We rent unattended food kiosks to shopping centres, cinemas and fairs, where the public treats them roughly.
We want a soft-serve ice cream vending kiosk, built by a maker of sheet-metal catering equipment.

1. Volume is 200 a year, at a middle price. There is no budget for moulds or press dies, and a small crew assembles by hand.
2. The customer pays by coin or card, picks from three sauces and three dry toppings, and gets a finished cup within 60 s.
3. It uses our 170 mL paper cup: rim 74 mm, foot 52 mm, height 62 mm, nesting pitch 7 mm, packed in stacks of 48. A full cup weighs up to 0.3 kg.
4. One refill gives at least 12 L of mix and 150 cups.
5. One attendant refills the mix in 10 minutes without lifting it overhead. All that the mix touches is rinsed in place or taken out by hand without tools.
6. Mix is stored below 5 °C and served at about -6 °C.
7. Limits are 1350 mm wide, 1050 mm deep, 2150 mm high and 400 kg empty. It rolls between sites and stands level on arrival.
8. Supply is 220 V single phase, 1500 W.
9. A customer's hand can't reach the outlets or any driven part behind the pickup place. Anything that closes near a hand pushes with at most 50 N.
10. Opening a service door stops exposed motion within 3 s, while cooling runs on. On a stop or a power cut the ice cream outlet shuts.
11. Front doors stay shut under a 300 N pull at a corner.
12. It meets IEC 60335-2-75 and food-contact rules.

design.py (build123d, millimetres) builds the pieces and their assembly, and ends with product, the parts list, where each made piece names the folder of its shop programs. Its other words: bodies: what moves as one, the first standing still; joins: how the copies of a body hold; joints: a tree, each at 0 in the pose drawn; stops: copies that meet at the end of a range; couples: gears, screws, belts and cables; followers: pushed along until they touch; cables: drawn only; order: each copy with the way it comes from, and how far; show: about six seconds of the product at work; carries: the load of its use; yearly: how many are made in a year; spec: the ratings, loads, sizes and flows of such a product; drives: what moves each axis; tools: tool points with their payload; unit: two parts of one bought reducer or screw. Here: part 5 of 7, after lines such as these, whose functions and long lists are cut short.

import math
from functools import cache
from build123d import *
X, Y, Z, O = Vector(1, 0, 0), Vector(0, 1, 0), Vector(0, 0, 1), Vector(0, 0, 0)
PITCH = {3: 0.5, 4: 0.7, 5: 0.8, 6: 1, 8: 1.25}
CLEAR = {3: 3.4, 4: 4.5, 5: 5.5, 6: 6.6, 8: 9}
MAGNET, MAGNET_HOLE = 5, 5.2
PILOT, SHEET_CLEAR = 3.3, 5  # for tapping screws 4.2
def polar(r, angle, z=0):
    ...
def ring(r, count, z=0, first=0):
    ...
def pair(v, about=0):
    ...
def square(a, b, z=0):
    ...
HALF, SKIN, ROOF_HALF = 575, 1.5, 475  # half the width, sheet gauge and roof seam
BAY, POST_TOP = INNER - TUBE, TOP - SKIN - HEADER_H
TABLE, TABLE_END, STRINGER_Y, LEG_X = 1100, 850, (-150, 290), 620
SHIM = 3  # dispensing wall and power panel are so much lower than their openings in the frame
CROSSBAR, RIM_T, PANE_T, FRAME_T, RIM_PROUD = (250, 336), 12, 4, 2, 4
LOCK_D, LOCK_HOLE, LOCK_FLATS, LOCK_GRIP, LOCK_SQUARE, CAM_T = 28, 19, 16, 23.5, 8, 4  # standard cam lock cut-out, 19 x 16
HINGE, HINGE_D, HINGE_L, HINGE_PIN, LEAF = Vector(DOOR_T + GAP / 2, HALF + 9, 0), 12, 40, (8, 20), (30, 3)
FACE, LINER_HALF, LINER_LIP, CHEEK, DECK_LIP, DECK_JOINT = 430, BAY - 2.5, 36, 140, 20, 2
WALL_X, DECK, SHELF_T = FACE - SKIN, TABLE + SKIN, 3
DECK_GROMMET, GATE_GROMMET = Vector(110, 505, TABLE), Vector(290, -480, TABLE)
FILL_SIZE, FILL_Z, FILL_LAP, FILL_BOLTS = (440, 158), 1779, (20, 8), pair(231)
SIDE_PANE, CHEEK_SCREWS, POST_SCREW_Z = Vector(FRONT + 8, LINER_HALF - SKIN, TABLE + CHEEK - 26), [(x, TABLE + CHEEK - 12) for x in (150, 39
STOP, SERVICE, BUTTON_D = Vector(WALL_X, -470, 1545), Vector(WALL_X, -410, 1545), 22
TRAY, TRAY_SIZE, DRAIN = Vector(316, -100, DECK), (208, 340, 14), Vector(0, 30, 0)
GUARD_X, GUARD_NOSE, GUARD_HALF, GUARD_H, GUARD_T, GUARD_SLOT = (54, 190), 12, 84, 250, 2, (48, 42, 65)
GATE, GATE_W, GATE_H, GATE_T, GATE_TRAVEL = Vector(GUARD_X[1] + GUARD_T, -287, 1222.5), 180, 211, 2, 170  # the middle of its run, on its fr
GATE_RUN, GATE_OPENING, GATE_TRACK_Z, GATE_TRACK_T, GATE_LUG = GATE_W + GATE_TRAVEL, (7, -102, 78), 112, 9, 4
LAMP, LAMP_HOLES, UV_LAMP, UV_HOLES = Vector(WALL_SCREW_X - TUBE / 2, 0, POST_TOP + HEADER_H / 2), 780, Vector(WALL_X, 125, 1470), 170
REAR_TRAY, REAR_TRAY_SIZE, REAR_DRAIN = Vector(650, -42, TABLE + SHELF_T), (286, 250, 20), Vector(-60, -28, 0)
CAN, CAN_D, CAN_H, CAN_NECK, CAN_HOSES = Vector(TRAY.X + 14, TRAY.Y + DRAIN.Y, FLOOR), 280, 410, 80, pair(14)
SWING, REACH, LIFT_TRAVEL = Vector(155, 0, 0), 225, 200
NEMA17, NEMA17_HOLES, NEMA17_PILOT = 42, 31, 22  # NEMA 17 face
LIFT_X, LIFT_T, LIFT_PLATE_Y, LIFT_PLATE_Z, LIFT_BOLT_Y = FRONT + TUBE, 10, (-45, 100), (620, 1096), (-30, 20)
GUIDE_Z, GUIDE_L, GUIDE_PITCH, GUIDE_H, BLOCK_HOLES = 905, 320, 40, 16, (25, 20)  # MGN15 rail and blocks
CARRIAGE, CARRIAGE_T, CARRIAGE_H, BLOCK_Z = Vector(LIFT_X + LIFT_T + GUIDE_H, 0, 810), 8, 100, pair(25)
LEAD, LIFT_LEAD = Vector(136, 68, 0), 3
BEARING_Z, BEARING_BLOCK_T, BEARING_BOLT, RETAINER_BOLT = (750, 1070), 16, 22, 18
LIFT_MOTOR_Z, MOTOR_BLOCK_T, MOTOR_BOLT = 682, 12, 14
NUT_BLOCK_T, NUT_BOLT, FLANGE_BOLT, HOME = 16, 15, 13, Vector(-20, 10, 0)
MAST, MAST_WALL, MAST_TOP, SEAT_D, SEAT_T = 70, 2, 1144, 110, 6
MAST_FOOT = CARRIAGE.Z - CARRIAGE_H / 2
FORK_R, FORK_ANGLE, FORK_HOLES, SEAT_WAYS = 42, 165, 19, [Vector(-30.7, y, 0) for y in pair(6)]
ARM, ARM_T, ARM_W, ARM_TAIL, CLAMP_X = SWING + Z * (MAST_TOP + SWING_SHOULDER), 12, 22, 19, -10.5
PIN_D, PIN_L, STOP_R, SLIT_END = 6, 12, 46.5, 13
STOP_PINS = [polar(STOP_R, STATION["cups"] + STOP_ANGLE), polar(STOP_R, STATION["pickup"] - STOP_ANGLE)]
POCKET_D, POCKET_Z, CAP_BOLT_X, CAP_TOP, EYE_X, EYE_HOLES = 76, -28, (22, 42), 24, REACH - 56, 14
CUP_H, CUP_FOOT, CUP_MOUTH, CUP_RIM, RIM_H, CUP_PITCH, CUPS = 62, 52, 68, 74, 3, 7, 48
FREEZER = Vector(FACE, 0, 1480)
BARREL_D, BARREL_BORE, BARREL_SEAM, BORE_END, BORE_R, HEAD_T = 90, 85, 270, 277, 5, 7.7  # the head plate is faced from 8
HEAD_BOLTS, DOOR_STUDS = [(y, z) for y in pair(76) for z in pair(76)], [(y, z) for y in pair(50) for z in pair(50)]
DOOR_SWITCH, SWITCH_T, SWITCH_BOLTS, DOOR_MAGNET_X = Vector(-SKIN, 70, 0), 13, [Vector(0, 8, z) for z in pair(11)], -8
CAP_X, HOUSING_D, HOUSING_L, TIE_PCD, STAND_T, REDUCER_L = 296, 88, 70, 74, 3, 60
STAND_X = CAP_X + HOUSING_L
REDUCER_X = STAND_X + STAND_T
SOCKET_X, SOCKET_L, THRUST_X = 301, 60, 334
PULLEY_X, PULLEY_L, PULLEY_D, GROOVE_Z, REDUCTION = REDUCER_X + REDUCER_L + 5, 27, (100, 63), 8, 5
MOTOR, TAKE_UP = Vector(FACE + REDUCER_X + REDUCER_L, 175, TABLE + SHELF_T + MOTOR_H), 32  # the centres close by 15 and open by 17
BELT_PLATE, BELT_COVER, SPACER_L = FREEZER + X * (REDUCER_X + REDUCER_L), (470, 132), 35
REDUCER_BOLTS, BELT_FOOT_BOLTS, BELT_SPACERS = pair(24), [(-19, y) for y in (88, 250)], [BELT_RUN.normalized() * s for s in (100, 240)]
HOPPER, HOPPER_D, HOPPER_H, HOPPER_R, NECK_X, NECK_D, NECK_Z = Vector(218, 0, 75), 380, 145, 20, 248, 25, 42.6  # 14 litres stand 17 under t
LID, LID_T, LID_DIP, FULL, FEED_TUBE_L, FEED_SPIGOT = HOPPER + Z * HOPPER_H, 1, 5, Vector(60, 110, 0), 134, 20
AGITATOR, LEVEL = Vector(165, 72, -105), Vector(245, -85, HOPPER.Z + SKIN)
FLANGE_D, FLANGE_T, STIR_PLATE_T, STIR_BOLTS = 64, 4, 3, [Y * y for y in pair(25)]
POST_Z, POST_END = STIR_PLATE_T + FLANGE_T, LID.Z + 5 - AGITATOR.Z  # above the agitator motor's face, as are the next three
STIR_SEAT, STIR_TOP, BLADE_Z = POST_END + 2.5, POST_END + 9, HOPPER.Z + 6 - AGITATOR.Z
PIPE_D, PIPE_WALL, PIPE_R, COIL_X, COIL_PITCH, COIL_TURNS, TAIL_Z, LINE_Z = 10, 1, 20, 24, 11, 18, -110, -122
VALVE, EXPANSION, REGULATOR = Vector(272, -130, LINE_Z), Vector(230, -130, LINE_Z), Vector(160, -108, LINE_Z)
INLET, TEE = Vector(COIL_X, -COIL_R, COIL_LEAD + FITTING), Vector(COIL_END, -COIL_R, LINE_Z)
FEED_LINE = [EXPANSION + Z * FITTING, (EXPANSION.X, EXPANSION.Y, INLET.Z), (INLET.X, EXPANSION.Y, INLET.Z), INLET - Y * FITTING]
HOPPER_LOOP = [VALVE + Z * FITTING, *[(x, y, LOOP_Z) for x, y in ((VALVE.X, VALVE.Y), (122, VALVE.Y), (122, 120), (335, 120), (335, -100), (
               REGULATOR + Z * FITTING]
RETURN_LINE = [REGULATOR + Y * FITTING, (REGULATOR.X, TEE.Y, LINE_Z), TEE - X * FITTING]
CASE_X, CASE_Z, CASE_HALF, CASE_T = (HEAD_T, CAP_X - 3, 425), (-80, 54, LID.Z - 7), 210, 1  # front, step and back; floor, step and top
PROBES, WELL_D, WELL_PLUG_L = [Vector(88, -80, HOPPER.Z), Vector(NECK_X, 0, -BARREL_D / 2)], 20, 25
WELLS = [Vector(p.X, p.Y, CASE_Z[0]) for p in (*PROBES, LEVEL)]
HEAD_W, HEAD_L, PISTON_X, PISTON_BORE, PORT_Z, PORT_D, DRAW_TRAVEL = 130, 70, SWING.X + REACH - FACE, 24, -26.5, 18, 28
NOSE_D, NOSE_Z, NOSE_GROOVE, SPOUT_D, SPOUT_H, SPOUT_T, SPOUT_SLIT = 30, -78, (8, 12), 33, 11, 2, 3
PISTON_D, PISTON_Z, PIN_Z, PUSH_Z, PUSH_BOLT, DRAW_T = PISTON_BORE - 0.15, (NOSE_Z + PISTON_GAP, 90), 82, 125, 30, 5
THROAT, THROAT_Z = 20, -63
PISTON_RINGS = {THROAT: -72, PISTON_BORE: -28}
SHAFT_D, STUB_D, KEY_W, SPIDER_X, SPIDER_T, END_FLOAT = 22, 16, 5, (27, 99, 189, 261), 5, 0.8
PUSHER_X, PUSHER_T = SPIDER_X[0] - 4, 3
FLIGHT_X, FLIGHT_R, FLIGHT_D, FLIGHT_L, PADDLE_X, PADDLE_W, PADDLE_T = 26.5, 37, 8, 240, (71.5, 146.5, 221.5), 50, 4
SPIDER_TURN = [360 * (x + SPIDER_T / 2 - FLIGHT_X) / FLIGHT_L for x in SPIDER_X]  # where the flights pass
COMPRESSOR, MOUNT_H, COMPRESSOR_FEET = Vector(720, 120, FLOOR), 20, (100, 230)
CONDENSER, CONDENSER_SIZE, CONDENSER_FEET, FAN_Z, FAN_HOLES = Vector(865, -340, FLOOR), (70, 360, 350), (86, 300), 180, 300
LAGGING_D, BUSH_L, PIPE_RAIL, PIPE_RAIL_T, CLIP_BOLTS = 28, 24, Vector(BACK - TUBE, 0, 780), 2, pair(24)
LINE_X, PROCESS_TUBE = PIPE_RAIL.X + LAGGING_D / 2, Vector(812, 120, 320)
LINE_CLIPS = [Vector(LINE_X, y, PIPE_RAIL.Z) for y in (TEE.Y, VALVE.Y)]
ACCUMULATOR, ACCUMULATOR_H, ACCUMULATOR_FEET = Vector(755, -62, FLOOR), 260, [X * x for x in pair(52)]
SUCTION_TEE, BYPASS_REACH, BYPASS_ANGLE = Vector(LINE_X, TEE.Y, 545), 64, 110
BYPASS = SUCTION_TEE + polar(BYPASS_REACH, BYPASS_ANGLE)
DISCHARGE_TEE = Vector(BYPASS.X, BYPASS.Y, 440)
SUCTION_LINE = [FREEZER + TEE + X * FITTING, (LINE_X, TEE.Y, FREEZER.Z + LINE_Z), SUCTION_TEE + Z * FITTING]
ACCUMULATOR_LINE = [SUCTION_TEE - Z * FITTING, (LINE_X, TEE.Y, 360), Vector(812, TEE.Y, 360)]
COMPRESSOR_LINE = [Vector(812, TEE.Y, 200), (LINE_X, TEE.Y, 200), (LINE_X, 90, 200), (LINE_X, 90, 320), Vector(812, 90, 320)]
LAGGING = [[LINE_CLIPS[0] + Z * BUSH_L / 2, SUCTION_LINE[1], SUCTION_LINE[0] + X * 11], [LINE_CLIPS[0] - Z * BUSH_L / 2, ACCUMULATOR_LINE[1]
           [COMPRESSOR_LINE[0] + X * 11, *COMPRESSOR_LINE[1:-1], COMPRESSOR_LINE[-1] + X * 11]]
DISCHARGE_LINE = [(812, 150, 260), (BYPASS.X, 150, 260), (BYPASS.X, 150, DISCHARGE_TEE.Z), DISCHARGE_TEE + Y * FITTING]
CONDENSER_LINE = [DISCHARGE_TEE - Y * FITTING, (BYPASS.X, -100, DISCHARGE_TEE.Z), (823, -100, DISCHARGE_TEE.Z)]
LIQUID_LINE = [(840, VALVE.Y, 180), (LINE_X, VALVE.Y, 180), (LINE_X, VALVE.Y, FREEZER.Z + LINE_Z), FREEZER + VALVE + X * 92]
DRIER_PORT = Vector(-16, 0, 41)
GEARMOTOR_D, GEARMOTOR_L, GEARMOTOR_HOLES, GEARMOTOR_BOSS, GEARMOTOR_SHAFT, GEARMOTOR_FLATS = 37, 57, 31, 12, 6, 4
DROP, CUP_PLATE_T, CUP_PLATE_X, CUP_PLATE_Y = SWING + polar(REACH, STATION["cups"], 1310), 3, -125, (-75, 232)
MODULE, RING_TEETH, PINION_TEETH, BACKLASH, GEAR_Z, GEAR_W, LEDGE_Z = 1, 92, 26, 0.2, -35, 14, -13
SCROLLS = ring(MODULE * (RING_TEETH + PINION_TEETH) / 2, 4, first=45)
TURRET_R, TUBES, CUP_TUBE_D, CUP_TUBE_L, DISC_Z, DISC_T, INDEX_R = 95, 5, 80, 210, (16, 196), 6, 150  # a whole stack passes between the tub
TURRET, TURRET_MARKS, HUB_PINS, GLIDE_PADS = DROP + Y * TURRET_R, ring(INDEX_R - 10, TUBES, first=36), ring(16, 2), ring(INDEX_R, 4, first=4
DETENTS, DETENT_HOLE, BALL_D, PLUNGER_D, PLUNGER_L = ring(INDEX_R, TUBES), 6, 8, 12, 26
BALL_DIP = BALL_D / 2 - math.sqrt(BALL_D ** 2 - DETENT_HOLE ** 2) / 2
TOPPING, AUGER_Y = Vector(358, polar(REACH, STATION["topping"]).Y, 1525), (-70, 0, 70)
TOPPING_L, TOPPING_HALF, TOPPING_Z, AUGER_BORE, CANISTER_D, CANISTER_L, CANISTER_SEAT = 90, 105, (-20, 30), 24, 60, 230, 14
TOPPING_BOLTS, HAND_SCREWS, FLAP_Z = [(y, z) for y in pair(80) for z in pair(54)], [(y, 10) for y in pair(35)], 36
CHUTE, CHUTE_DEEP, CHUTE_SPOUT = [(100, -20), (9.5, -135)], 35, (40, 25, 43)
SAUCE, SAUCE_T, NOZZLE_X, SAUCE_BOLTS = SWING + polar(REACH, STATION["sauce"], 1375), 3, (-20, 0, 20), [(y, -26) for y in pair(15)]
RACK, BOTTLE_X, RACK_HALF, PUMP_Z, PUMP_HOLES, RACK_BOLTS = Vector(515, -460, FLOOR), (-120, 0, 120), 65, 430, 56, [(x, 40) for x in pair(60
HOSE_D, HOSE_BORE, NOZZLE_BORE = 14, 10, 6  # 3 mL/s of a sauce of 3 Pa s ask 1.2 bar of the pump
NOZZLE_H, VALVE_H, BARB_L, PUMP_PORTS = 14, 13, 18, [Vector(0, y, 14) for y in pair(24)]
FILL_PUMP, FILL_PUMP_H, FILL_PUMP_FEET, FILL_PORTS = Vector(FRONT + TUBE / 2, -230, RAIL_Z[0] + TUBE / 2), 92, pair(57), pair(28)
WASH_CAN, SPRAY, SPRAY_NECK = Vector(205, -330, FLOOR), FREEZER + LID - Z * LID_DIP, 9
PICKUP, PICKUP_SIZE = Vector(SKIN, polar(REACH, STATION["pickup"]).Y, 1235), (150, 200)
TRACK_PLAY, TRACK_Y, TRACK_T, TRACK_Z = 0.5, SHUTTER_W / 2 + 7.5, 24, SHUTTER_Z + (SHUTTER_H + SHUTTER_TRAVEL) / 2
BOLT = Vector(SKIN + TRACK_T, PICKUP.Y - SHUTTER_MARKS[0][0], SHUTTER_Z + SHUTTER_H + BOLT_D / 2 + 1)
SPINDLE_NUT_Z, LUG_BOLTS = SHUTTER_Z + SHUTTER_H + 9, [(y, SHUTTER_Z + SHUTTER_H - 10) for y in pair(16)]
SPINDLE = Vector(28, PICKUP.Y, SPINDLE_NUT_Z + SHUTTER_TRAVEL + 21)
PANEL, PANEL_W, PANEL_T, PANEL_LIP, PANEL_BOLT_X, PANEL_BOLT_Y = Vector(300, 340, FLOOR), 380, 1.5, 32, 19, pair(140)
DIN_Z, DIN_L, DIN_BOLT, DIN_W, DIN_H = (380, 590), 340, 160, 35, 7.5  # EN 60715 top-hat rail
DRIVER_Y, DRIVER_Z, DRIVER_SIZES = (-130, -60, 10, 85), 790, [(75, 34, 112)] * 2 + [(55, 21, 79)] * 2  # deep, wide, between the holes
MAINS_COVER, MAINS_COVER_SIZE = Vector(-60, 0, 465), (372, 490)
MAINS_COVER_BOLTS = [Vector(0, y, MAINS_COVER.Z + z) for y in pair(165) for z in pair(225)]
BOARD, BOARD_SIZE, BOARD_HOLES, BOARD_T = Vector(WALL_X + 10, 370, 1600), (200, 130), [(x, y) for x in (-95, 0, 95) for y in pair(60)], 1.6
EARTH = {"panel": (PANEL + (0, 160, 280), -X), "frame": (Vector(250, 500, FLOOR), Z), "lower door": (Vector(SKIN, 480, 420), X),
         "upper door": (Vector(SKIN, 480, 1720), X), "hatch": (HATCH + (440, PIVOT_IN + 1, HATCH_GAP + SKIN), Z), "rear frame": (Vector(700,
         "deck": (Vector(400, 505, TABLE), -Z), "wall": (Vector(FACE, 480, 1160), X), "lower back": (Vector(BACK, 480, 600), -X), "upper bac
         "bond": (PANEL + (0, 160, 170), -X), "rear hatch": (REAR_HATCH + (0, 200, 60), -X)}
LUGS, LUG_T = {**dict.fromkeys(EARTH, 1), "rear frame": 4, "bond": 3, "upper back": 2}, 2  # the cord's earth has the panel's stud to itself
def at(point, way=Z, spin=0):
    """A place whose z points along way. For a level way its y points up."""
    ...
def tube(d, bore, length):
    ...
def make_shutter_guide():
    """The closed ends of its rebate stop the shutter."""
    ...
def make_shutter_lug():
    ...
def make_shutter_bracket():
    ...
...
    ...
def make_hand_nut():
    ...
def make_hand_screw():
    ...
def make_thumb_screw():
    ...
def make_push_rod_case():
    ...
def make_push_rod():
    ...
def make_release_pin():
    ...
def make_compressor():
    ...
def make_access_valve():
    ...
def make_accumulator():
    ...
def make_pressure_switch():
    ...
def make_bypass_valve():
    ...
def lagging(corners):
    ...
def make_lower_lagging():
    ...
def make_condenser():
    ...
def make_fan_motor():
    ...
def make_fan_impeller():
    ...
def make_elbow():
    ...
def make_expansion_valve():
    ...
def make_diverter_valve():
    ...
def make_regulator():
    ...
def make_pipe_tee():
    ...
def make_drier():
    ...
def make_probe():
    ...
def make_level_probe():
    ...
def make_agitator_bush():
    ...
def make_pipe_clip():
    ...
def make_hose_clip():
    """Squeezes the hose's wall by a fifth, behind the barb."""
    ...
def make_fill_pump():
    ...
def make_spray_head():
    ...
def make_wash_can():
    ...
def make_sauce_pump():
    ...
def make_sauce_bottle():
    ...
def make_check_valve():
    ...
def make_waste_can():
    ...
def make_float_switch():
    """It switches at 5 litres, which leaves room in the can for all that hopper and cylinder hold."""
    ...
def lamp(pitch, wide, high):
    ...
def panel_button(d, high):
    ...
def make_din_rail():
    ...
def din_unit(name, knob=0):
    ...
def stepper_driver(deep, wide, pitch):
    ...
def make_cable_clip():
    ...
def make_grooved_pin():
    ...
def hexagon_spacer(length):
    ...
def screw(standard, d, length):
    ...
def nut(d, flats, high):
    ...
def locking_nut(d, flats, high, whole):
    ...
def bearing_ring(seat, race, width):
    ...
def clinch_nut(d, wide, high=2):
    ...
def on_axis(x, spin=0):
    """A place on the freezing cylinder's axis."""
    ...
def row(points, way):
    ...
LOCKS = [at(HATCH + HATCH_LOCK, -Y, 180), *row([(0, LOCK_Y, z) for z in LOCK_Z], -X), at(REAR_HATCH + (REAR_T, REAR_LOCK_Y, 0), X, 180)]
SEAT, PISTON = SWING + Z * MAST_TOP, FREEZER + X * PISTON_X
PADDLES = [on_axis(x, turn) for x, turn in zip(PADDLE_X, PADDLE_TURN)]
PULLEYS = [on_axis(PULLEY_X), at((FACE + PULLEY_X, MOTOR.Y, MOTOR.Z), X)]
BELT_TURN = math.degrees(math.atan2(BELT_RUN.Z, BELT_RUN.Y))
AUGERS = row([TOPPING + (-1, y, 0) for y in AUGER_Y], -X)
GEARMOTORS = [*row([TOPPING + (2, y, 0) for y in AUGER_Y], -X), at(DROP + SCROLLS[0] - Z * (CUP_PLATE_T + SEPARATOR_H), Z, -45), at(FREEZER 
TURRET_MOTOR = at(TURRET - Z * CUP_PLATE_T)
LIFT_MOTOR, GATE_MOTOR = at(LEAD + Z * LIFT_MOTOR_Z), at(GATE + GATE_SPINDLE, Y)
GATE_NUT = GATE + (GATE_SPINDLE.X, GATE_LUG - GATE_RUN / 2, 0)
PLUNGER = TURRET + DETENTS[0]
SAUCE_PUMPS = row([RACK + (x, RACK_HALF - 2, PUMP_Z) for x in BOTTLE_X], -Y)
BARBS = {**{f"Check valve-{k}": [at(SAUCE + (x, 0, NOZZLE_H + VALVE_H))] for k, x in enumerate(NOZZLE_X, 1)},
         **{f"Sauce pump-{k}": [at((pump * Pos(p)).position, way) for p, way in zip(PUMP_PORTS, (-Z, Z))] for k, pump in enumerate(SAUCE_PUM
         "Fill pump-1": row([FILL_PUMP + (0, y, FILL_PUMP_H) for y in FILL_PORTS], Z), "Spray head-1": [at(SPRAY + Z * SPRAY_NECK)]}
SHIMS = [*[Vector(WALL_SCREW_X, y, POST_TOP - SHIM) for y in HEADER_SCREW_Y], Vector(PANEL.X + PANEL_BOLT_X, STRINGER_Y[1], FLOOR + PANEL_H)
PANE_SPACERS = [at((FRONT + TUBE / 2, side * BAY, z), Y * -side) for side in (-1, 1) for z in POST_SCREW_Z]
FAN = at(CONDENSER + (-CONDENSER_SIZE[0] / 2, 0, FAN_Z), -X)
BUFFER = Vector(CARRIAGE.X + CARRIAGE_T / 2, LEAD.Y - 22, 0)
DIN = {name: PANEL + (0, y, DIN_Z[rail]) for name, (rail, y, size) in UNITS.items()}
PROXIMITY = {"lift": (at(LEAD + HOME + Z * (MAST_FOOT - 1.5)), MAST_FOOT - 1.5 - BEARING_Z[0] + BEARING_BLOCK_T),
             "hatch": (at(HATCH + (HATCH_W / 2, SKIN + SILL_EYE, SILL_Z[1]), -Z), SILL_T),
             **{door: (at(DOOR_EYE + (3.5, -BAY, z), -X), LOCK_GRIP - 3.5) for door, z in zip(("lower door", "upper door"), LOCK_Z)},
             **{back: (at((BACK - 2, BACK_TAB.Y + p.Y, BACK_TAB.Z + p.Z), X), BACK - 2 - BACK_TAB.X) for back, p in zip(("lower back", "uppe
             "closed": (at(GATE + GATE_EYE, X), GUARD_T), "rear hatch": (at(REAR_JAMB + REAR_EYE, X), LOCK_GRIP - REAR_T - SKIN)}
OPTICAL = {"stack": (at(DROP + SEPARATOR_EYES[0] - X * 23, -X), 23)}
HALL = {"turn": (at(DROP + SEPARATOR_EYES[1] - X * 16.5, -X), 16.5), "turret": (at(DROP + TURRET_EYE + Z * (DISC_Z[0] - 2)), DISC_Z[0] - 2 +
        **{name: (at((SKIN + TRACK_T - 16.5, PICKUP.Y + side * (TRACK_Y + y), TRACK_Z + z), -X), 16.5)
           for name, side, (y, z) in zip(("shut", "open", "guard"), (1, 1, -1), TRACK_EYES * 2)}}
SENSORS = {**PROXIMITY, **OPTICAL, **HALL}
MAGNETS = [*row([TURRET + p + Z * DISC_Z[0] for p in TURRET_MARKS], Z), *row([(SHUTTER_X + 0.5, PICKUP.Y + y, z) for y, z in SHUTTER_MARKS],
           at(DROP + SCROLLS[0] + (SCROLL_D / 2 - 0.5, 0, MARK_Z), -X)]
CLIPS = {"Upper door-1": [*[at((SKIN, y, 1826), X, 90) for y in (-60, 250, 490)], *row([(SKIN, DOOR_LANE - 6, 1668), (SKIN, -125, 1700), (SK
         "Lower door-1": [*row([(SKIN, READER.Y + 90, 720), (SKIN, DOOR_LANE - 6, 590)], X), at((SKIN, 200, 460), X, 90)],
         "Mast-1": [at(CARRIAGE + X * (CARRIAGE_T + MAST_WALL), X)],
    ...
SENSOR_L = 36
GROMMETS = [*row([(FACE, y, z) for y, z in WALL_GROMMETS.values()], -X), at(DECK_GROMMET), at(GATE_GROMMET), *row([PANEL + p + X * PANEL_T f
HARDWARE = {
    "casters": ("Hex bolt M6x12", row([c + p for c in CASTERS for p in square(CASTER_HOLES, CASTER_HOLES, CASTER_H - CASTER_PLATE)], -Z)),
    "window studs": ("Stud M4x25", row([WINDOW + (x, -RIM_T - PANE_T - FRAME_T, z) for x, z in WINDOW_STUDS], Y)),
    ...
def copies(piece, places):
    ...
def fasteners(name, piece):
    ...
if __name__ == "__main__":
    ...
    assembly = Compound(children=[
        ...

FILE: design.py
        *copies(make_shutter_guide(), [Pos(SKIN, PICKUP.Y, TRACK_Z) * Rot(turn, 0, 0) * Pos(0, TRACK_Y, 0) for turn in (0, 180)]),  # Shutter guide
        Pos(SPINDLE.X, SPINDLE.Y, SPINDLE_NUT_Z) * make_shutter_lug(),  # Shutter lug-1
        Pos(SPINDLE.X, SPINDLE.Y, SPINDLE_NUT_Z) * make_shutter_nut(),  # Shutter nut-1
        Pos(SPINDLE) * make_shutter_bracket(),  # Shutter bracket-1
        at(SPINDLE, -Z) * make_shutter_motor(),  # Shutter motor-1
        at(SPINDLE, -Z) * spindle(SPINDLE.Z - SPINDLE_NUT_Z + 18),  # Shutter screw-1
        at(BOLT, X) * make_bolt_case(),  # Shutter solenoid-1
        at(BOLT, X) * make_bolt(),  # Shutter bolt-1
        Pos(WALL_X, 0, TABLE) * make_dispensing_wall(),  # Dispensing wall-1
        Pos(WALL_X, 0, FILL_Z) * make_fill_cover(),  # Fill cover-1
        *copies(tube(15, SHEET_CLEAR, SHIM), SHIMS),  # Shim pack
        Pos(SWING + Z * TABLE) * make_deck(),  # Deck-1
        Pos(SWING + Z * DECK) * make_mast_collar(),  # Mast collar-1
        *copies(make_cable_collar(), [p + Z * SKIN for p in (DECK_GROMMET, GATE_GROMMET)]),  # Cable collar
        Pos(WALL_X, 0, TABLE + DECK_LIP) * make_deck_seal(),  # Deck sealant-1
        *copies(make_side_pane(), [(SIDE_PANE.X, y, SIDE_PANE.Z) for y in pair(SIDE_PANE.Y - PANE_T / 2)]),  # Side pane
        *copies(tube(12, SHEET_CLEAR, BAY - SIDE_PANE.Y), PANE_SPACERS),  # Pane spacer
        Pos(TABLE_END, 0, TABLE) * make_shelf(),  # Shelf-1

        *copies(make_grommet(SKIN), GROMMETS),  # Grommet
        Pos(GUARD_X[0], PICKUP.Y, DECK) * make_pickup_guard(),  # Pickup guard-1
        Pos(GUARD_X[0], PICKUP.Y, DECK) * make_pickup_cheek(),  # Pickup cheek-1
        Pos(GATE) * make_gate_frame(),  # Gate frame-1
        Pos(GATE - Y * GATE_RUN / 2) * make_gate(),  # Gate-1
        *copies(make_gate_guide(), [Pos(GATE) * Rot(turn, 0, 0) * Pos(0, 0, GATE_TRACK_Z) for turn in (0, 180)]),  # Gate guide
        GATE_MOTOR * make_shutter_motor(),  # Gate motor-1
        GATE_MOTOR * spindle(GATE_TRAVEL + 30),  # Gate screw-1
        at(GATE_NUT, -Y) * make_shutter_nut(),  # Gate nut-1
        Pos(REST) * make_arm_rest(),  # Arm rest-1
        Pos(TRAY) * make_drip_tray(),  # Drip tray-1
        Pos(TRAY + Z) * make_drip_grid(),  # Drip grid-1
        Pos(REAR_TRAY) * make_rear_tray(),  # Rear tray-1
        *copies(make_drain_spigot(), row([TRAY + DRAIN + Z, REAR_TRAY + REAR_DRAIN + Z], -Z)),  # Drain spigot
        Pos(CAN) * make_waste_can(),  # Waste can-1
        Pos(CAN + Z * CAN_H) * make_float_switch(),  # Float switch-1
        at(LAMP, -X) * lamp(LAMP_HOLES, 16, 12),  # LED bar-1
        at(UV_LAMP, -X, 90) * lamp(UV_HOLES, 26, 28),  # UV lamp-1
        Pos(LIFT_X, 0, GUIDE_Z) * make_lift_plate(),  # Lift plate-1
        Pos(LIFT_X + LIFT_T, 0, GUIDE_Z) * make_guide_rail(),  # Guide rail-1
        *copies(make_guide_block(), [CARRIAGE + (-GUIDE_H, 0, z) for z in BLOCK_Z]),  # Guide block
        *copies(make_bearing_block(), [at(LEAD + Z * BEARING_Z[0]), at(LEAD + Z * BEARING_Z[1], -Z)]),  # Bearing block
        *copies(bearing_ring(22, 12.6, 7), [LEAD + Z * (BEARING_Z[0] - 7), LEAD + Z * (BEARING_Z[1] - 0.5)]),  # Lift bearing outer
        *copies(bearing_ring(8, 12.5, 7), [LEAD + Z * (BEARING_Z[0] - 7), LEAD + Z * (BEARING_Z[1] - 0.5)]),  # Lift bearing inner
        Pos(LEAD + Z * BEARING_Z[0]) * make_bearing_retainer(),  # Bearing retainer-1
        Pos(LEAD + Z * BEARING_Z[0]) * make_lift_screw(),  # Lift screw-1
        at(LEAD + Z * (BEARING_Z[0] - 7), -Z) * tube(12, 8.2, 10),  # Spacer sleeve-1
        at(LEAD + Z * (BEARING_Z[0] - 17), -Z) * locking_nut(8, 13, 6.8, 9.2),  # Bearing nut-1
        Pos(LEAD + Z * LIFT_MOTOR_Z) * make_motor_block(),  # Motor block-1
        Pos(LEAD + Z * (LIFT_MOTOR_Z + 10)) * make_coupling(),  # Coupling-1
        LIFT_MOTOR * make_stepper(),  # Stepper-1
        LIFT_MOTOR * make_stepper_rotor(),  # Stepper rotor-1
        *copies(tube(10, 0, 10), [at(BUFFER + Z * BEARING_Z[0]), at(BUFFER + Z * BEARING_Z[1], -Z)]),  # Lift buffer
        Pos(CARRIAGE) * make_carriage(),  # Carriage-1
        Pos(LEAD + Z * CARRIAGE.Z) * make_nut_block(),  # Nut block-1
        Pos(LEAD + Z * (CARRIAGE.Z - NUT_BLOCK_T / 2)) * make_lift_nut(),  # Lift nut-1
        Pos(SWING + Z * MAST_FOOT) * make_mast(),  # Mast-1
        Pos(SEAT) * make_motor_seat(),  # Motor seat-1
        Pos(SEAT) * make_swing_drive(),  # Swing drive-1
        Pos(SEAT) * make_swing_shaft(),  # Swing shaft-1
        *copies(make_grooved_pin(), [SEAT + p for p in STOP_PINS]),  # Stop pin
        *copies(tube(CLEAR[4] + 0.2, 2.7, SEAT_T + 1), [SEAT + p for p in SEAT_WAYS]),  # Cable bush
        Pos(SEAT + Z * SEAT_T) * FORK * make_fork_sensor(),  # Fork sensor-1
        Pos(ARM) * make_arm(),  # Arm-1
        Pos(ARM) * make_splash_cap(),  # Splash cap-1
        Pos(ARM) * make_arm_shield(),  # Arm shield-1
        Pos(ARM + X * REACH) * make_cup_pocket(),  # Cup pocket-1
        Pos(ARM + X * EYE_X) * make_cup_sensor(),  # Cup sensor-1
        Pos(ARM + (REACH, 0, POCKET_Z + 3)) * cups(1),  # Cup-1
        on_axis(0) * make_cylinder(),  # Cylinder-1
        Pos(FREEZER) * make_head_plate(),  # Head plate-1
        on_axis(CAP_X) * make_rear_cap(),  # Rear cap-1
        Pos(FREEZER + (NECK_X, 0, NECK_Z)) * make_feed_neck(),  # Feed neck-1
        Pos(FREEZER + (NECK_X, 0, HOPPER.Z + SKIN)) * make_feed_tube(),  # Feed tube-1
        Pos(FREEZER + HOPPER) * make_hopper(),  # Hopper-1
        Pos(FREEZER + LID) * make_hopper_lid(),  # Hopper lid-1
        Pos(SPRAY) * make_spray_head(),  # Spray head-1
        Pos(SPRAY + Z * LID_T) * nut(16, 22, 5),  # Spray nut-1
        Pos(FILL_PUMP) * make_fill_pump(),  # Fill pump-1
        Pos(WASH_CAN) * make_wash_can(),  # Wash can-1
        *copies(make_level_probe(), [FREEZER + LEVEL, at(SPRAY + FULL, -Z)]),  # Level probe
        Pos(FREEZER + AGITATOR) * make_agitator_plate(),  # Agitator plate-1
        Pos(FREEZER + AGITATOR + Z * STIR_PLATE_T) * make_agitator_flange(),  # Agitator flange-1
        Pos(FREEZER + AGITATOR + Z * POST_Z) * make_agitator_post(),  # Agitator post-1
        Pos(FREEZER + AGITATOR + Z * POST_END) * make_agitator_bush(),  # Agitator bush-1
        Pos(FREEZER + AGITATOR) * make_agitator_shaft(),  # Agitator shaft-1
        Pos(FREEZER + AGITATOR + Z * STIR_SEAT) * make_agitator_cap(),  # Agitator cap-1
        at(FREEZER + AGITATOR + Z * STIR_SEAT, -Z) * make_agitator_sleeve(),  # Agitator sleeve-1
        Pos(FREEZER + AGITATOR + Z * BLADE_Z) * make_agitator_blade(),  # Agitator blade-1
        on_axis(COIL_X, 180) * make_evaporator_coil(),  # Evaporator coil-1
        Pos(FREEZER + HOPPER_LOOP[0]) * make_hopper_coil(),  # Hopper coil-1
        *copies(make_pipe_tee(), [FREEZER + TEE, at(SUCTION_TEE, polar(1, BYPASS_ANGLE), 90), at(DISCHARGE_TEE, Z, 90)]),  # Pipe tee
        Pos(FREEZER + FEED_LINE[0]) * make_feed_line(),  # Feed line-1
        at(FREEZER + INLET, -Z, 90) * make_elbow(),  # Elbow-1
        Pos(FREEZER + REGULATOR) * make_regulator(),  # Pressure regulator-1
        Pos(FREEZER + RETURN_LINE[0]) * make_return_line(),  # Return line-1
        Pos(FREEZER + EXPANSION) * make_expansion_valve(),  # Expansion valve-1
        Pos(FREEZER + VALVE) * make_diverter_valve(),  # Diverter valve-1
        at(FREEZER + VALVE + X * 20, X) * make_drier(),  # Drier-1
        Pos(Vector(SUCTION_LINE[0])) * make_suction_line(),  # Suction line-1
        Pos(Vector(DISCHARGE_LINE[0])) * make_discharge_line(),  # Discharge line-1
        Pos(CONDENSER_LINE[0]) * make_condenser_line(),  # Condenser line-1
        Pos(ACCUMULATOR_LINE[0]) * make_accumulator_line(),  # Accumulator line-1
        Pos(COMPRESSOR_LINE[0]) * make_compressor_line(),  # Compressor line-1
        at(BYPASS, Z, BYPASS_ANGLE) * make_bypass_valve(),  # Bypass valve-1
        Pos(ACCUMULATOR) * make_accumulator(),  # Suction accumulator-1
        Pos(ACCUMULATOR + Z * (ACCUMULATOR_H + 4)) * make_pressure_switch(),  # Pressure switch-1
        Pos(Vector(LIQUID_LINE[0])) * make_liquid_line(),  # Liquid line-1
        *copies(make_access_valve(), [at(PROCESS_TUBE, X), at(FREEZER + VALVE + X * 20, X) * at(DRIER_PORT, -X)]),  # Access valve
        Pos(PIPE_RAIL) * make_pipe_rail(),  # Pipe rail-1
        *copies(make_pipe_clip(), LINE_CLIPS),  # Pipe clip
        *copies(tube(LAGGING_D, PIPE_D, BUSH_L), [p - Z * BUSH_L / 2 for p in LINE_CLIPS]),  # Pipe bush
        Pos(LAGGING[0][0]) * lagging(LAGGING[0]),  # Upper lagging-1
        Pos(LAGGING[1][0]) * make_lower_lagging(),  # Lower lagging-1
        Pos(LAGGING[2][0]) * lagging(LAGGING[2]),  # Compressor lagging-1
        *copies(make_probe(), [FREEZER + p for p in PROBES]),  # Probe
        Pos(FREEZER) * make_case_trough(),  # Case trough-1
        Pos(FREEZER + X * CASE_X[0]) * make_case_front(),  # Case front-1
        Pos(FREEZER) * make_case_back(),  # Case back-1
        Pos(FREEZER + Z * CASE_Z[2]) * make_case_top(),  # Case top-1
        Pos(FREEZER) * make_freezer_foam(),  # Freezer foam-1
        *copies(tube(WELL_D + 2, 3, WELL_PLUG_L), [FREEZER + p - Z * 5 for p in WELLS]),  # Well plug
        on_axis(BORE_END) * make_shaft_seal(),  # Shaft seal-1
        on_axis(CAP_X) * make_bearing_housing(),  # Bearing housing-1
        on_axis(THRUST_X) * bearing_ring(47, 32.1, 12),  # Beater bearing outer-1
        on_axis(THRUST_X) * bearing_ring(25, 32, 12),  # Beater bearing inner-1
        on_axis(SOCKET_X) * make_drive_socket(),  # Drive socket-1
        Pos(FREEZER + X * STAND_X) * make_freezer_stand(),  # Freezer stand-1
        on_axis(REDUCER_X) * make_reducer(),  # Reducer-1
        on_axis(REDUCER_X) * keyed_shaft(STUB_D, (-36, 10), (-33, -11), 40, (10, 32)),  # Reducer output-1
        on_axis(REDUCER_X) * keyed_shaft(14, (45, REDUCER_L + 30), (REDUCER_L + 3.5, REDUCER_L + 28.5), 40, (32.1, 45.1)),  # Reducer input-1
        PULLEYS[0] * make_reducer_pulley(),  # Reducer pulley-1
        PULLEYS[1] * make_motor_pulley(),  # Motor pulley-1
        on_axis(PULLEY_X + GROOVE_Z, BELT_TURN) * make_belt(),  # Belt-1
        Pos(BELT_PLATE) * make_belt_plate(),  # Belt plate-1
        *copies(hexagon_spacer(SPACER_L), row([BELT_PLATE + p + X * SKIN for p in BELT_SPACERS], X)),  # Belt spacer
        at(BELT_PLATE + X * (SKIN + SPACER_L), X, BELT_TURN) * make_belt_cover(),  # Belt cover-1
        at(MOTOR, X) * make_beater_motor(),  # Beater motor-1
        at(MOTOR, X) * keyed_shaft(14, (-149.9, 30), (3.5, 28.5), 64, (-130, -45)),  # Beater rotor-1
        on_axis(0) * make_beater_shaft(),  # Beater shaft-1
        *copies(make_beater_spider(), [on_axis(x, turn) for x, turn in zip(SPIDER_X, SPIDER_TURN)]),  # Beater spider
        *copies(make_beater_flight(), [on_axis(FLIGHT_X, turn) for turn in (0, 180)]),  # Beater flight
        *copies(make_beater_paddle(), PADDLES),  # Beater paddle
        *copies(make_scraper(), PADDLES),  # Scraper
        on_axis(PUSHER_X) * make_end_pusher(),  # End pusher-1
        Pos(FREEZER) * make_freezer_door(),  # Freezer door-1
        at(FREEZER + (DOOR_MAGNET_X, HEAD_W / 2, 0), Y) * make_door_magnet(),  # Door magnet-1
        Pos(FREEZER + DOOR_SWITCH) * make_door_switch(),  # Door switch-1
        on_axis(-1.6) * Torus(48, 2),  # Door seal-1
        *copies(screw("ROD", 8, 60), row([FREEZER + (HEAD_T - 60, y, z) for y, z in DOOR_STUDS], -X)),  # Door stud
        *copies(make_hand_nut(), row([FREEZER + (-30, y, z) for y, z in DOOR_STUDS], -X)),  # Hand nut
        Pos(PISTON) * make_piston(),  # Piston-1
        Pos(PISTON + Z * PISTON_RINGS[PISTON_BORE]) * Torus(11.25, 1.25),  # Piston seal-1
        Pos(PISTON + Z * PISTON_RINGS[THROAT]) * Torus(9.25, 1.25),  # Nose seal-1
        Pos(PISTON + Z * NOSE_Z) * make_spout(),  # Spout-1
        Pos(PISTON + Z * PUSH_Z) * make_draw_bracket(),  # Draw bracket-1
        Pos(PISTON + Z * PUSH_Z) * make_push_rod_case(),  # Push rod case-1
        Pos(PISTON + Z * PUSH_Z) * make_push_rod(),  # Push rod-1
        at(PISTON + (0, -PISTON_D / 2, PIN_Z), -Y) * make_release_pin(),  # Release pin-1
        Pos(FREEZER + (-SKIN, 0, PUSH_Z)) * make_draw_cover(),  # Draw cover-1
        *copies(tube(28, CLEAR[6], MOUNT_H), [COMPRESSOR + p for p in square(*COMPRESSOR_FEET)]),  # Rubber mount
        Pos(COMPRESSOR + Z * MOUNT_H) * make_compressor(),  # Compressor-1
        Pos(CONDENSER) * make_condenser(),  # Condenser-1
        FAN * make_fan_motor(),  # Fan motor-1
        FAN * make_fan_impeller(),  # Fan impeller-1
        *copies(make_gearmotor(), GEARMOTORS),  # Gearmotor
        *copies(make_gearmotor_shaft(), GEARMOTORS),  # Gearmotor shaft
        TURRET_MOTOR * make_gearmotor(),  # Turret motor-1
        TURRET_MOTOR * make_gearmotor_shaft(),  # Turret shaft-1
        Pos(DROP) * make_cup_plate(),  # Cup plate-1
        Pos(DROP) * make_separator_housing(),  # Separator housing-1
        Pos(DROP + Z * GEAR_Z) * make_ring_gear(),  # Ring gear-1
        *copies(make_scroll(), [at(DROP + p, Z, 90 * k) for k, p in enumerate(SCROLLS)]),  # Scroll
        Pos(TURRET) * make_turret_hub(),  # Turret hub-1
        Pos(PLUNGER + Z * (DISC_Z[0] - 1)) * make_plunger_body(),  # Detent body-1
        Pos(PLUNGER + Z * (DISC_Z[0] + BALL_DIP - BALL_D / 2)) * Sphere(BALL_D / 2),  # Detent ball-1
        *copies(make_turret_disc(), [TURRET + Z * z for z in DISC_Z]),  # Turret disc
        *copies(make_cup_tube(), [TURRET + p for p in ring(TURRET_R, TUBES, 1, -90)]),  # Cup tube
        *copies(make_grooved_pin(), [TURRET + p + Z * (DISC_Z[0] - PIN_L / 2) for p in HUB_PINS]),  # Drive pin
        *copies(tube(15, 5, DISC_Z[0]), [TURRET + p for p in GLIDE_PADS]),  # Glide pad
        *copies(cups(CUPS), [TURRET + p for p in ring(TURRET_R, TUBES, 0, -90)[1:]]),  # Cup stack
        Pos(TOPPING) * make_topping_bracket(),  # Topping bracket-1
        Pos(TOPPING) * make_topping_block(),  # Topping block-1
        *copies(make_auger_hub(), AUGERS),  # Auger hub
        *copies(make_auger_spiral(), [a * Pos(0, 0, 16) for a in AUGERS]),  # Auger spiral
        *copies(make_canister(), [TOPPING + (-TOPPING_L / 2, y, TOPPING_Z[1] - CANISTER_SEAT) for y in AUGER_Y]),  # Canister
        *copies(make_canister_lid(), [TOPPING + (-TOPPING_L / 2, y, TOPPING_Z[1] - CANISTER_SEAT + CANISTER_L) for y in AUGER_Y]),  # Canister lid
        Pos(TOPPING - X * TOPPING_L) * make_chute(),  # Chute-1
        Pos(TOPPING - X * (TOPPING_L + CHUTE_DEEP)) * make_chute_front(),  # Chute front-1
        Pos(TOPPING + (CHUTE_SPOUT[0] / 2 - TOPPING_L - CHUTE_DEEP - SKIN, 0, CHUTE[1][1] - 2)) * make_chute_spout(),  # Chute spout-1
        *copies(make_outlet_flap(), [TOPPING + (-TOPPING_L - SKIN, y, 0) for y in AUGER_Y]),  # Outlet flap
        *copies(make_hand_screw(), row([TOPPING + (-TOPPING_L - SKIN, y, z) for y, z in HAND_SCREWS], -X)),  # Hand screw
        Pos(SAUCE) * make_sauce_bracket(),  # Sauce bracket-1
        *copies(make_sauce_nozzle(), [SAUCE + X * x for x in NOZZLE_X]),  # Sauce nozzle
        *copies(make_check_valve(), [SAUCE + (x, 0, NOZZLE_H) for x in NOZZLE_X]),  # Check valve
        *copies(tube(HOSE_D, HOSE_BORE, BARB_L), [place for places in BARBS.values() for place in places]),  # Hose end
        *copies(make_hose_clip(), [place for places in BARBS.values() for place in places]),  # Hose clip
        Pos(RACK) * make_sauce_rack(),  # Sauce rack-1
        *copies(make_sauce_pump(), SAUCE_PUMPS),  # Sauce pump
        *copies(make_sauce_bottle(), [RACK + (x, 0, 2) for x in BOTTLE_X]),  # Sauce bottle
        Pos(PANEL) * make_power_panel(),  # Power panel-1
        *copies(make_din_rail(), [PANEL + Z * z for z in DIN_Z]),  # DIN rail
        Pos(DIN["terminals"]) * din_unit("terminals"),  # Terminal block-1
        Pos(DIN["switch"]) * din_unit("switch", 16),  # Main switch-1
        Pos(DIN["breaker"]) * din_unit("breaker", 10),  # Breaker-1
        Pos(DIN["filter"]) * din_unit("filter"),  # Mains filter-1
        *copies(din_unit("drives"), [DIN["compressor"], DIN["beater"], DIN["drives"]]),  # Contactor
        Pos(DIN["supply"]) * din_unit("supply"),  # Power supply-1
        *copies(din_unit("safety"), [DIN["safety"], DIN["arm"]]),  # Safety relay
        Pos(DIN["buffer"]) * din_unit("buffer"),  # Buffer module-1
        Pos(DIN["load"]) * din_unit("load"),  # Current relay-1
        Pos(DIN["gate"]) * din_unit("gate"),  # Gate relay-1
        Pos(PANEL + MAINS_COVER) * make_mains_cover(),  # Mains cover-1
        *copies(hexagon_spacer(-MAINS_COVER.X), row([PANEL + p for p in MAINS_COVER_BOLTS], -X)),  # Cover spacer
        at(SERVICE, -X) * panel_button(20, 26),  # Service switch-1
        at(STOP, -X) * panel_button(40, 32),  # Stop button-1
        Pos(PANEL + (0, DRIVER_Y[0], DRIVER_Z)) * stepper_driver(*DRIVER_SIZES[0]),  # Stepper driver-1

        Pos(PANEL + (0, DRIVER_Y[1], DRIVER_Z)) * stepper_driver(*DRIVER_SIZES[1]),  # Swing driver-1
        Pos(PANEL + (0, DRIVER_Y[2], DRIVER_Z)) * stepper_driver(*DRIVER_SIZES[2]),  # Shutter driver-1
        Pos(PANEL + (0, DRIVER_Y[3], DRIVER_Z)) * stepper_driver(*DRIVER_SIZES[3]),  # Gate driver-1
        at(BOARD, X) * make_main_board(),  # Main board-1
        *copies(tube(10, 4.3, LUG_T), [at(p + way * LUG_T * k, way) for name, (p, way) in EARTH.items() for k in range(LUGS[name])]),  # Earth lug
        *copies(screw("ROD", 8, SENSOR_L), [tip for tip, back in PROXIMITY.values()]),  # Proximity sensor
        *copies(screw("ROD", 8, SENSOR_L), [tip for tip, back in OPTICAL.values()]),  # Optical sensor
        *copies(screw("ROD", 8, SENSOR_L), [tip for tip, back in HALL.values()]),  # Hall sensor
        *copies(tube(MAGNET, 0, MAGNET), MAGNETS),  # Magnet
        *copies(make_cable_clip(), [place for places in CLIPS.values() for place in places]),  # Cable clip
        *fasteners("Button screw M3x6", screw("ISO7380", 3, 6)),  # Button screw M3x6
        *fasteners("Button screw M3x8", screw("ISO7380", 3, 8)),  # Button screw M3x8
        *fasteners("Button screw M4x6", screw("ISO7380", 4, 6)),  # Button screw M4x6
        *fasteners("Button screw M4x8", screw("ISO7380", 4, 8)),  # Button screw M4x8
        *fasteners("Button screw M4x12", screw("ISO7380", 4, 12)),  # Button screw M4x12
        *fasteners("Button screw M5x10", screw("ISO7380", 5, 10)),  # Button screw M5x10
        *fasteners("Button screw M5x12", screw("ISO7380", 5, 12)),  # Button screw M5x12
        *fasteners("Cap screw M3x8", screw("ISO4762", 3, 8)),  # Cap screw M3x8
        *fasteners("Cap screw M3x10", screw("ISO4762", 3, 10)),  # Cap screw M3x10
        *fasteners("Cap screw M3x12", screw("ISO4762", 3, 12)),  # Cap screw M3x12
        *fasteners("Cap screw M3x16", screw("ISO4762", 3, 16)),  # Cap screw M3x16
        *fasteners("Cap screw M4x20", screw("ISO4762", 4, 20)),  # Cap screw M4x20
        *fasteners("Cap screw M5x16", screw("ISO4762", 5, 16)),  # Cap screw M5x16
        *fasteners("Cap screw M6x12", screw("ISO4762", 6, 12)),  # Cap screw M6x12
        *fasteners("Cap screw M6x30", screw("ISO4762", 6, 30)),  # Cap screw M6x30
        *fasteners("Cap screw M6x90", screw("ISO4762", 6, 90)),  # Cap screw M6x90
        *fasteners("Flat screw M5x20", screw("ISO10642", 5, 20)),  # Flat screw M5x20
        *fasteners("Hex bolt M6x12", screw("ISO4017", 6, 12)),  # Hex bolt M6x12
        *fasteners("Hex bolt M6x25", screw("ISO4017", 6, 25)),  # Hex bolt M6x25
        *fasteners("Set screw M4x4", screw("ISO4026", 4, 4)),  # Set screw M4x4
        *fasteners("Set screw M4x8", screw("ISO4026", 4, 8)),  # Set screw M4x8
        *fasteners("Set screw M5x10", screw("ISO4026", 5, 10)),  # Set screw M5x10
        *fasteners("Tapping screw", screw("TAPPING", 4.2, 9.5)),  # Tapping screw
        *fasteners("Long tapping screw", screw("TAPPING", 4.2, 16)),  # Long tapping screw
        *fasteners("Security screw", screw("TAPPING", 4.2, 13)),  # Security screw
        *fasteners("Thumb screw", make_thumb_screw()),  # Thumb screw
        *fasteners("Nut M4", nut(4, 7, 3.2)),  # Nut M4
        *fasteners("Locking nut M3", locking_nut(3, 5.5, 2.4, 4)),  # Locking nut M3
        *fasteners("Locking nut M6", locking_nut(6, 10, 5.2, 7)),  # Locking nut M6
        *fasteners("Thin nut M12", nut(PLUNGER_D, 18, 6)),  # Thin nut M12
        *fasteners("Button nut", nut(BUTTON_D, 27, 6)),  # Button nut
        *fasteners("Sensor nut", nut(8, 13, 4)),  # Sensor nut
        *fasteners("Washer M6", tube(12, 6.4, 1.6)),  # Washer M6
        *fasteners("Wide washer", tube(12, 4.3, 1)),  # Wide washer
        *fasteners("Clinch nut M5", clinch_nut(5, 8.7)),  # Clinch nut M5
        *fasteners("Clinch nut M6", clinch_nut(6, 11, 4)),  # Clinch nut M6
        *fasteners("Stud M4x10", tube(4, 0, 10)),  # Stud M4x10
        *fasteners("Stud M4x16", tube(4, 0, 16)),  # Stud M4x16
        *fasteners("Stud M4x25", tube(4, 0, 25)),  # Stud M4x25
        *fasteners("Stud M4x30", tube(4, 0, 30)),  # Stud M4x30
        *fasteners("Standoff M3x10", tube(4.2, 3, 10)),  # Standoff M3x10
    ])


# ======== The product

def one(*pieces):
    return [f"{piece}-1" for piece in pieces]


def many(piece, last, first=1):
    return [f"{piece}-{k}" for k in range(first, last + 1)]


def used(*uses):
    """The copies' names of the fasteners for these uses."""
    names, count = {}, {}
    for use, (piece, places) in HARDWARE.items():
        names[use] = many(piece, count.get(piece, 0) + len(places), count.get(piece, 0) + 1)
        count[piece] = count.get(piece, 0) + len(places)
    return [name for use in uses for name in names[use]]


def listed(names):
    return [names] if isinstance(names, str) else list(names)


def join(how, firsts, seconds):
    """Each of the first copies with the one second copy, or with its own of several."""
    firsts, seconds = listed(firsts), listed(seconds)
    return [[a, b, how] for a, b in zip(firsts, seconds * len(firsts))]


def put(names, *moves):
    """A step of the order; the moves lead from the place outward."""
    step = {"put": listed(names)}
    if len(moves) == 1:
        step.update({"from": moves[0].normalized(), "travel": moves[0].length})
    elif moves:
        step["path"] = list(moves)
    return step


def fasten(use, which=slice(None), travel=25, then=()):
    return put(used(use)[which], HARDWARE[use][1][which][0].z_axis.direction * travel, *then)


def nth(k):
    return slice(k, k + 1)


def group(name, *steps):
    return {"group": name, "steps": list(steps)}


def sensor_steps(name, *then):
    k = list(SENSORS).index(name)
    copy = (many("Proximity sensor", len(PROXIMITY)) + many("Optical sensor", len(OPTICAL)) + many("Hall sensor", len(HALL)))[k]
    return [put(copy, SENSORS[name][0].z_axis.direction * -30, *then), fasten("sensor nuts", nth(k), 36, then)]


def clips(*hosts):
    """The copies' names of the cable clips on these pieces."""
    on = [host for host, places in CLIPS.items() for _ in places]
    return [f"Cable clip-{k}" for k, host in enumerate(on, 1) if host in hosts]


def hoses(piece, host):
    """The copies' names of the hose ends or clips on the barbs of that piece."""
    on = [copy for copy, places in BARBS.items() for _ in places]
    return [f"{piece}-{k}" for k, copy in enumerate(on, 1) if copy.startswith(host)]


def hose_steps(host, way=Z, which=slice(None)):
    return [put(hoses(piece, host)[which], way * 25) for piece in ("Hose end", "Hose clip")]


def earthing(name):
    """The stud, lugs and nut of one earth point."""
    k = list(EARTH).index(name)
    before = sum(list(LUGS.values())[:k])
    return [used("earth studs")[k], *many("Earth lug", before + LUGS[name], before + 1), used("earth")[k]]


def earth_steps(name):
    return [put(copy, EARTH[name][1] * (50 if k else -50)) for k, copy in enumerate(earthing(name))]


def hang(door):
    """A door is dropped on its pins while it stands open, and swung shut."""
    return {**put(door, Z * 28, Y * 100), "turn": {"at": HINGE, "axis": -Z, "angle": 90}}


def lock_steps(k):
    out = LOCKS[k - 1].z_axis.direction
    return [put([f"Lock body-{k}", f"Lock plug-{k}"], out * 30), put(f"Lock nut-{k}", out * -30)]


def cam_steps(k, rise=80):
    return [put(f"Lock cam-{k}", LOCKS[k - 1].z_axis.direction * -80, Z * rise), *[fasten(use, nth(k - 1), 80, [Z * rise]) for use in ("cam washers", "cams")]]


def hinge(name, on, point, axis, **more):
    return {"name": name, "type": "hinge", "on": on, "moves": name, "at": point, "axis": axis, **more}


def slide(name, on, point, travel, axis=Z, **more):
    return {"name": name, "type": "slide", "on": on, "moves": name, "at": point, "axis": axis, "range": [0, travel], **more}


def made(material, finish, *names):
    return {name: {"folder": name.lower().replace(" ", "_"), "material": material, "finish": finish} for name in names}


def unit(what, finish, grams, material=None, **more):
    return {"bought": what, "finish": finish, "grams": grams, **({"material": material} if material else {}), **more}


def threads(points, way, d, length, male=False, pitch=None):
    return [{"male": male, "d": d, "pitch": pitch or PITCH[d], "from": Vector(p), "to": Vector(p) + way * length} for p in points]


PINK, BLUE = "#f285a8 paint", "#0a7cd2 paint"
CASTER, LOCK = "levelling castor GD-60F, wheel 50, 250 kg", "tubular cam lock 19 x 24 with a square of 8, keyed alike"
STEPPER, SPINDLE_MOTOR = "stepper motor NEMA 23 x 56, 1.26 N m, 2.8 A, flange tapped", "stepper motor NEMA 17, 0.4 N m, 1.7 A, with lead screw Tr8x8 x 240 and nut"
GATE_DRIVE = "stepper motor NEMA 17, 0.4 N m, 1.7 A, with lead screw Tr8x8 x 200 and nut"
SWING_DRIVE = "closed-loop stepper motor NEMA 17, 0.45 N m, 2 A, with encoder, 24 V brake of 0.4 N m and planetary gearbox 20:1, 10 N m, output on two ball bearings"
SOLENOID, DETENT = "solenoid bolt 24 V 5 W, stroke 7, spring return, locks without power", "spring plunger M12 x 26 with acetal ball, 5 N"
GEARMOTOR, SLOW_GEARMOTOR = "gear motor 37 mm 24 V 10 W, 60 rpm, 1 N m, shaft with two flats", "gear motor 37 mm 24 V 5 W, 3 rpm, 2 N m, shaft with two flats"
GUIDE, LEAD_SCREW, REDUCER = "linear guide MGN15C, rail 320, two blocks", "lead screw Tr12x3 with machined ends and flange nut", "planetary reducer size 60, 5:1, 36 N m"
INDUCTION, ACTUATOR, AXIAL_FAN = "induction motor IEC 71 B3 220 V 550 W, 1400 rpm, with capacitor and thermal cut-out", "linear actuator 24 V 20 W, 400 N, 15 mm/s, with parallel motor and limit switches", "shaded-pole motor 220 V 40 W with axial fan 250 mm"
STANDARDS = {"Cap screw": "ISO4762", "Button screw": "ISO7380", "Flat screw": "ISO10642", "Hex bolt": "ISO4017", "Set screw": "ISO4026",
             "Nut": "ISO4032", "Thin nut": "ISO4035", "Locking nut": "ISO10511", "Washer": "ISO7089", "Clinch nut": "CLINCH", "Stud": "STUD", "Standoff": "STANDOFF"}
GEARMOTOR_THREADS = threads([X * x for x in pair(GEARMOTOR_HOLES / 2)], -Z, 3, 6.5)
SENSOR_THREAD = threads([O], -Z, 8, SENSOR_L, True, 1)

PIECES = {
    **made("mild steel S235", PINK, "Plinth", "Bearer", "Caster pad", "Front post", "Rear post", "Header", "Cross rail", "Stringer", "Leg", "Hatch sill", "Strike", "Back tab", "Hinge pin", "Hinge leaf",
           "Rear hatch", "Rear jamb"),
    **made("mild steel S235", BLUE, "Hinge socket", "Door rib", "Door dog", "Upper stile", "Lower stile", "Door rail"),
    **made("steel DC01", PINK, "Window wall", "Plain wall", "Roof", "Lower back", "Upper back", "Hatch", "Hatch jamb"),
    **made("steel DC01", BLUE, "Window frame", "Lower door", "Upper door", "Door rim", "View frame"),
    **made("galvanised steel DX51D", "zinc steel", "Shelf", "Power panel", "Coin box", "Freezer stand", "Belt plate", "Belt cover", "Mains cover", "Pipe rail"),
    **made("stainless steel 304", "stainless steel", "Lock cam", "Shutter lug", "Shutter bracket", "Dispensing wall", "Deck", "Pickup guard", "Pickup cheek", "Drip tray", "Drip grid", "Drain spigot", "Bearing retainer",
           "Cylinder", "Head plate", "Rear cap", "Feed neck", "Feed tube", "Hopper", "Hopper lid", "Agitator shaft", "Agitator blade", "Drive socket",
           "Beater shaft", "Beater spider", "Beater flight", "Beater paddle", "Draw bracket", "Draw cover", "Cup plate", "Topping bracket", "Auger hub", "Auger spiral", "Chute", "Chute front",
           "Sauce bracket", "Sauce nozzle", "Sauce rack", "Fill cover", "Mast collar", "Cable collar", "Gate frame", "Gate", "Rear tray", "Chute spout", "End pusher",
           "Agitator post", "Agitator flange", "Agitator plate", "Agitator cap", "Agitator sleeve", "Case trough", "Case front", "Case back", "Case top", "Coin chute", "Coin bracket"),
    **made("aluminium 6061-T6", "aluminium", "Lift plate", "Bearing block", "Motor block", "Carriage", "Nut block", "Mast", "Motor seat", "Arm", "Bearing housing", "Reducer pulley", "Motor pulley", "Turret hub"),
    **made("copper", "copper", "Evaporator coil", "Hopper coil", "Feed line", "Return line", "Suction line", "Accumulator line", "Compressor line", "Discharge line", "Condenser line", "Liquid line"),
    **made("acetal (POM)", "white plastic", "Shutter guide", "Gate guide", "Cup pocket", "Scraper", "Piston", "Spout", "Ring gear", "Arm rest", "Topping block", "Canister lid"),
    **made("acetal (POM)", "dark grey plastic", "Freezer door", "Separator housing"),
    **made("PA12", "white plastic", "Splash cap", "Scroll", "Arm shield"),
    **made("acrylic", "#420e12 tinted acrylic", "Window pane"),
    **made("acrylic", "#f6dfe8 plastic", "Window rim"),
    **made("acrylic", "clear", "View pane", "Side pane", "Shutter", "Turret disc", "Cup tube", "Canister"),
    **made("foam", "black foam", "Air collar"),
    **made("silicone", "white rubber", "Outlet flap"),
    **made("FR4", "green plastic", "Main board"),
    "Caster plate": unit(CASTER, "zinc steel", 200, "steel"),
    "Caster body": unit(CASTER, "#ddd6c6 paint", 230, "aluminium"),
    "Caster wheel": unit(CASTER, "black plastic", 55, "PA6"),
    "Caster thumb wheel": unit(CASTER, "#8c1420 plastic", 35, "PA6"),
    "Caster foot": unit(CASTER, "black rubber", 70, "steel"),
    "Lock body": unit(LOCK, "chrome", 35, "zinc", threads=threads([O], -Z, LOCK_HOLE, LOCK_GRIP, True, 1)),
    "Lock plug": unit(LOCK, "chrome", 18, "brass", threads=threads([Z * (-LOCK_GRIP - 0.1 - CAM_T)], Z, 4, 9)),
    "Lock nut": unit("nut M19x1 for cam locks", "zinc steel", 5, "steel", threads=threads([O], -Z, LOCK_HOLE, 4, pitch=1)),
    "Pivot pin": unit("half-grooved pin 6 x 12", "steel", 3, "steel"),
    **dict.fromkeys(("Fixed leaf", "Moving leaf"), unit("weld-on steel hinge 200 x 60 x 2, cranked, with a fast pin", PINK, 120, "steel")),
    "Hatch tape": unit("self-adhesive foam tape 10 x 6 x 300", "black foam", 3, "foam"),
    "Pivot washer": {"bought": "NYLON M6"},
    "Hinge washer": unit("brass washer 8 x 12 x 1.5", "brass", 1, "brass"),
    "Wide washer": unit("wide washer 4.3 x 12 x 1, as ISO 7093", "stainless steel", 1, "stainless steel"),
    "Door buffer": unit("self-adhesive rubber buffer 14 x 19.5", "black rubber", 3, "rubber"),
    "Lift buffer": unit("self-adhesive rubber buffer 10 x 10", "black rubber", 1, "rubber"),
    "Grommet": unit("rubber grommet for a hole of 25", "black rubber", 2, "rubber EPDM"),
    "Rib grommet": unit("rubber grommet for a hole of 25 in a plate of 3", "black rubber", 3, "rubber EPDM"),
    "Door gasket": unit("self-adhesive soft foam strip 8 x 12 x 3900", "black foam", 15, "foam"),
    "Deck sealant": unit("bead of food-grade silicone sealant", "white rubber", 18, "silicone"),
    "Shim pack": unit("shim washers 5 x 15 x 0.5, stacked to fill the gap", "stainless steel", 4, "stainless steel"),
    "Pane spacer": unit("nylon spacer 5 x 12 x 4", "white plastic", 0.5, "PA6"),
    "Air filter": unit("air filter mat 340 x 330 x 3 with a magnet strip all round", "dark grey foam", 110, "foam"),
    "Cord gland": {"bought": "GLAND M16"},
    "Gland nut": unit("gland nut M16x1.5", "nickel", 8, "brass", threads=threads([O], Z, 16, 5, pitch=1.5)),
    "Cable clip": unit("self-adhesive wire saddle 34 x 34", "white plastic", 3, "PA6"),
    "Mains plug": unit("mains plug CEE 7/7 250 V 16 A", "black plastic", 45),
    "Coin acceptor": unit("coin acceptor MDB 24 V 3 W", "chrome", 350),
    "Card reader": unit("card and QR reader MDB 24 V 4 W", "black plastic", 200),
    "Cash box": unit("locking cash box 120 x 130 x 110 with coin slot", "dark grey paint", 700, "steel"),
    "Touch screen": unit("open-frame touch computer 21.5 in with 4G modem, 24 V 35 W", "black plastic", 4800),
    "LED bar": unit("LED bar 24 V 10 W", "white plastic", 180),
    "UV lamp": unit("shielded UV-C lamp 24 V 4 W", "aluminium", 120),
    "Waste can": unit("waste can 21 L", "white plastic", 900, "HDPE"),
    "Float switch": unit("can lid with float switch and two hose holes", "white plastic", 90, "PP"),
    "Shutter motor": unit(SPINDLE_MOTOR, "black paint", 260, "steel", threads=threads(square(NEMA17_HOLES, NEMA17_HOLES), -Z, 3, 4.5)),
    "Shutter screw": unit(SPINDLE_MOTOR, "stainless steel", 110, "stainless steel"),
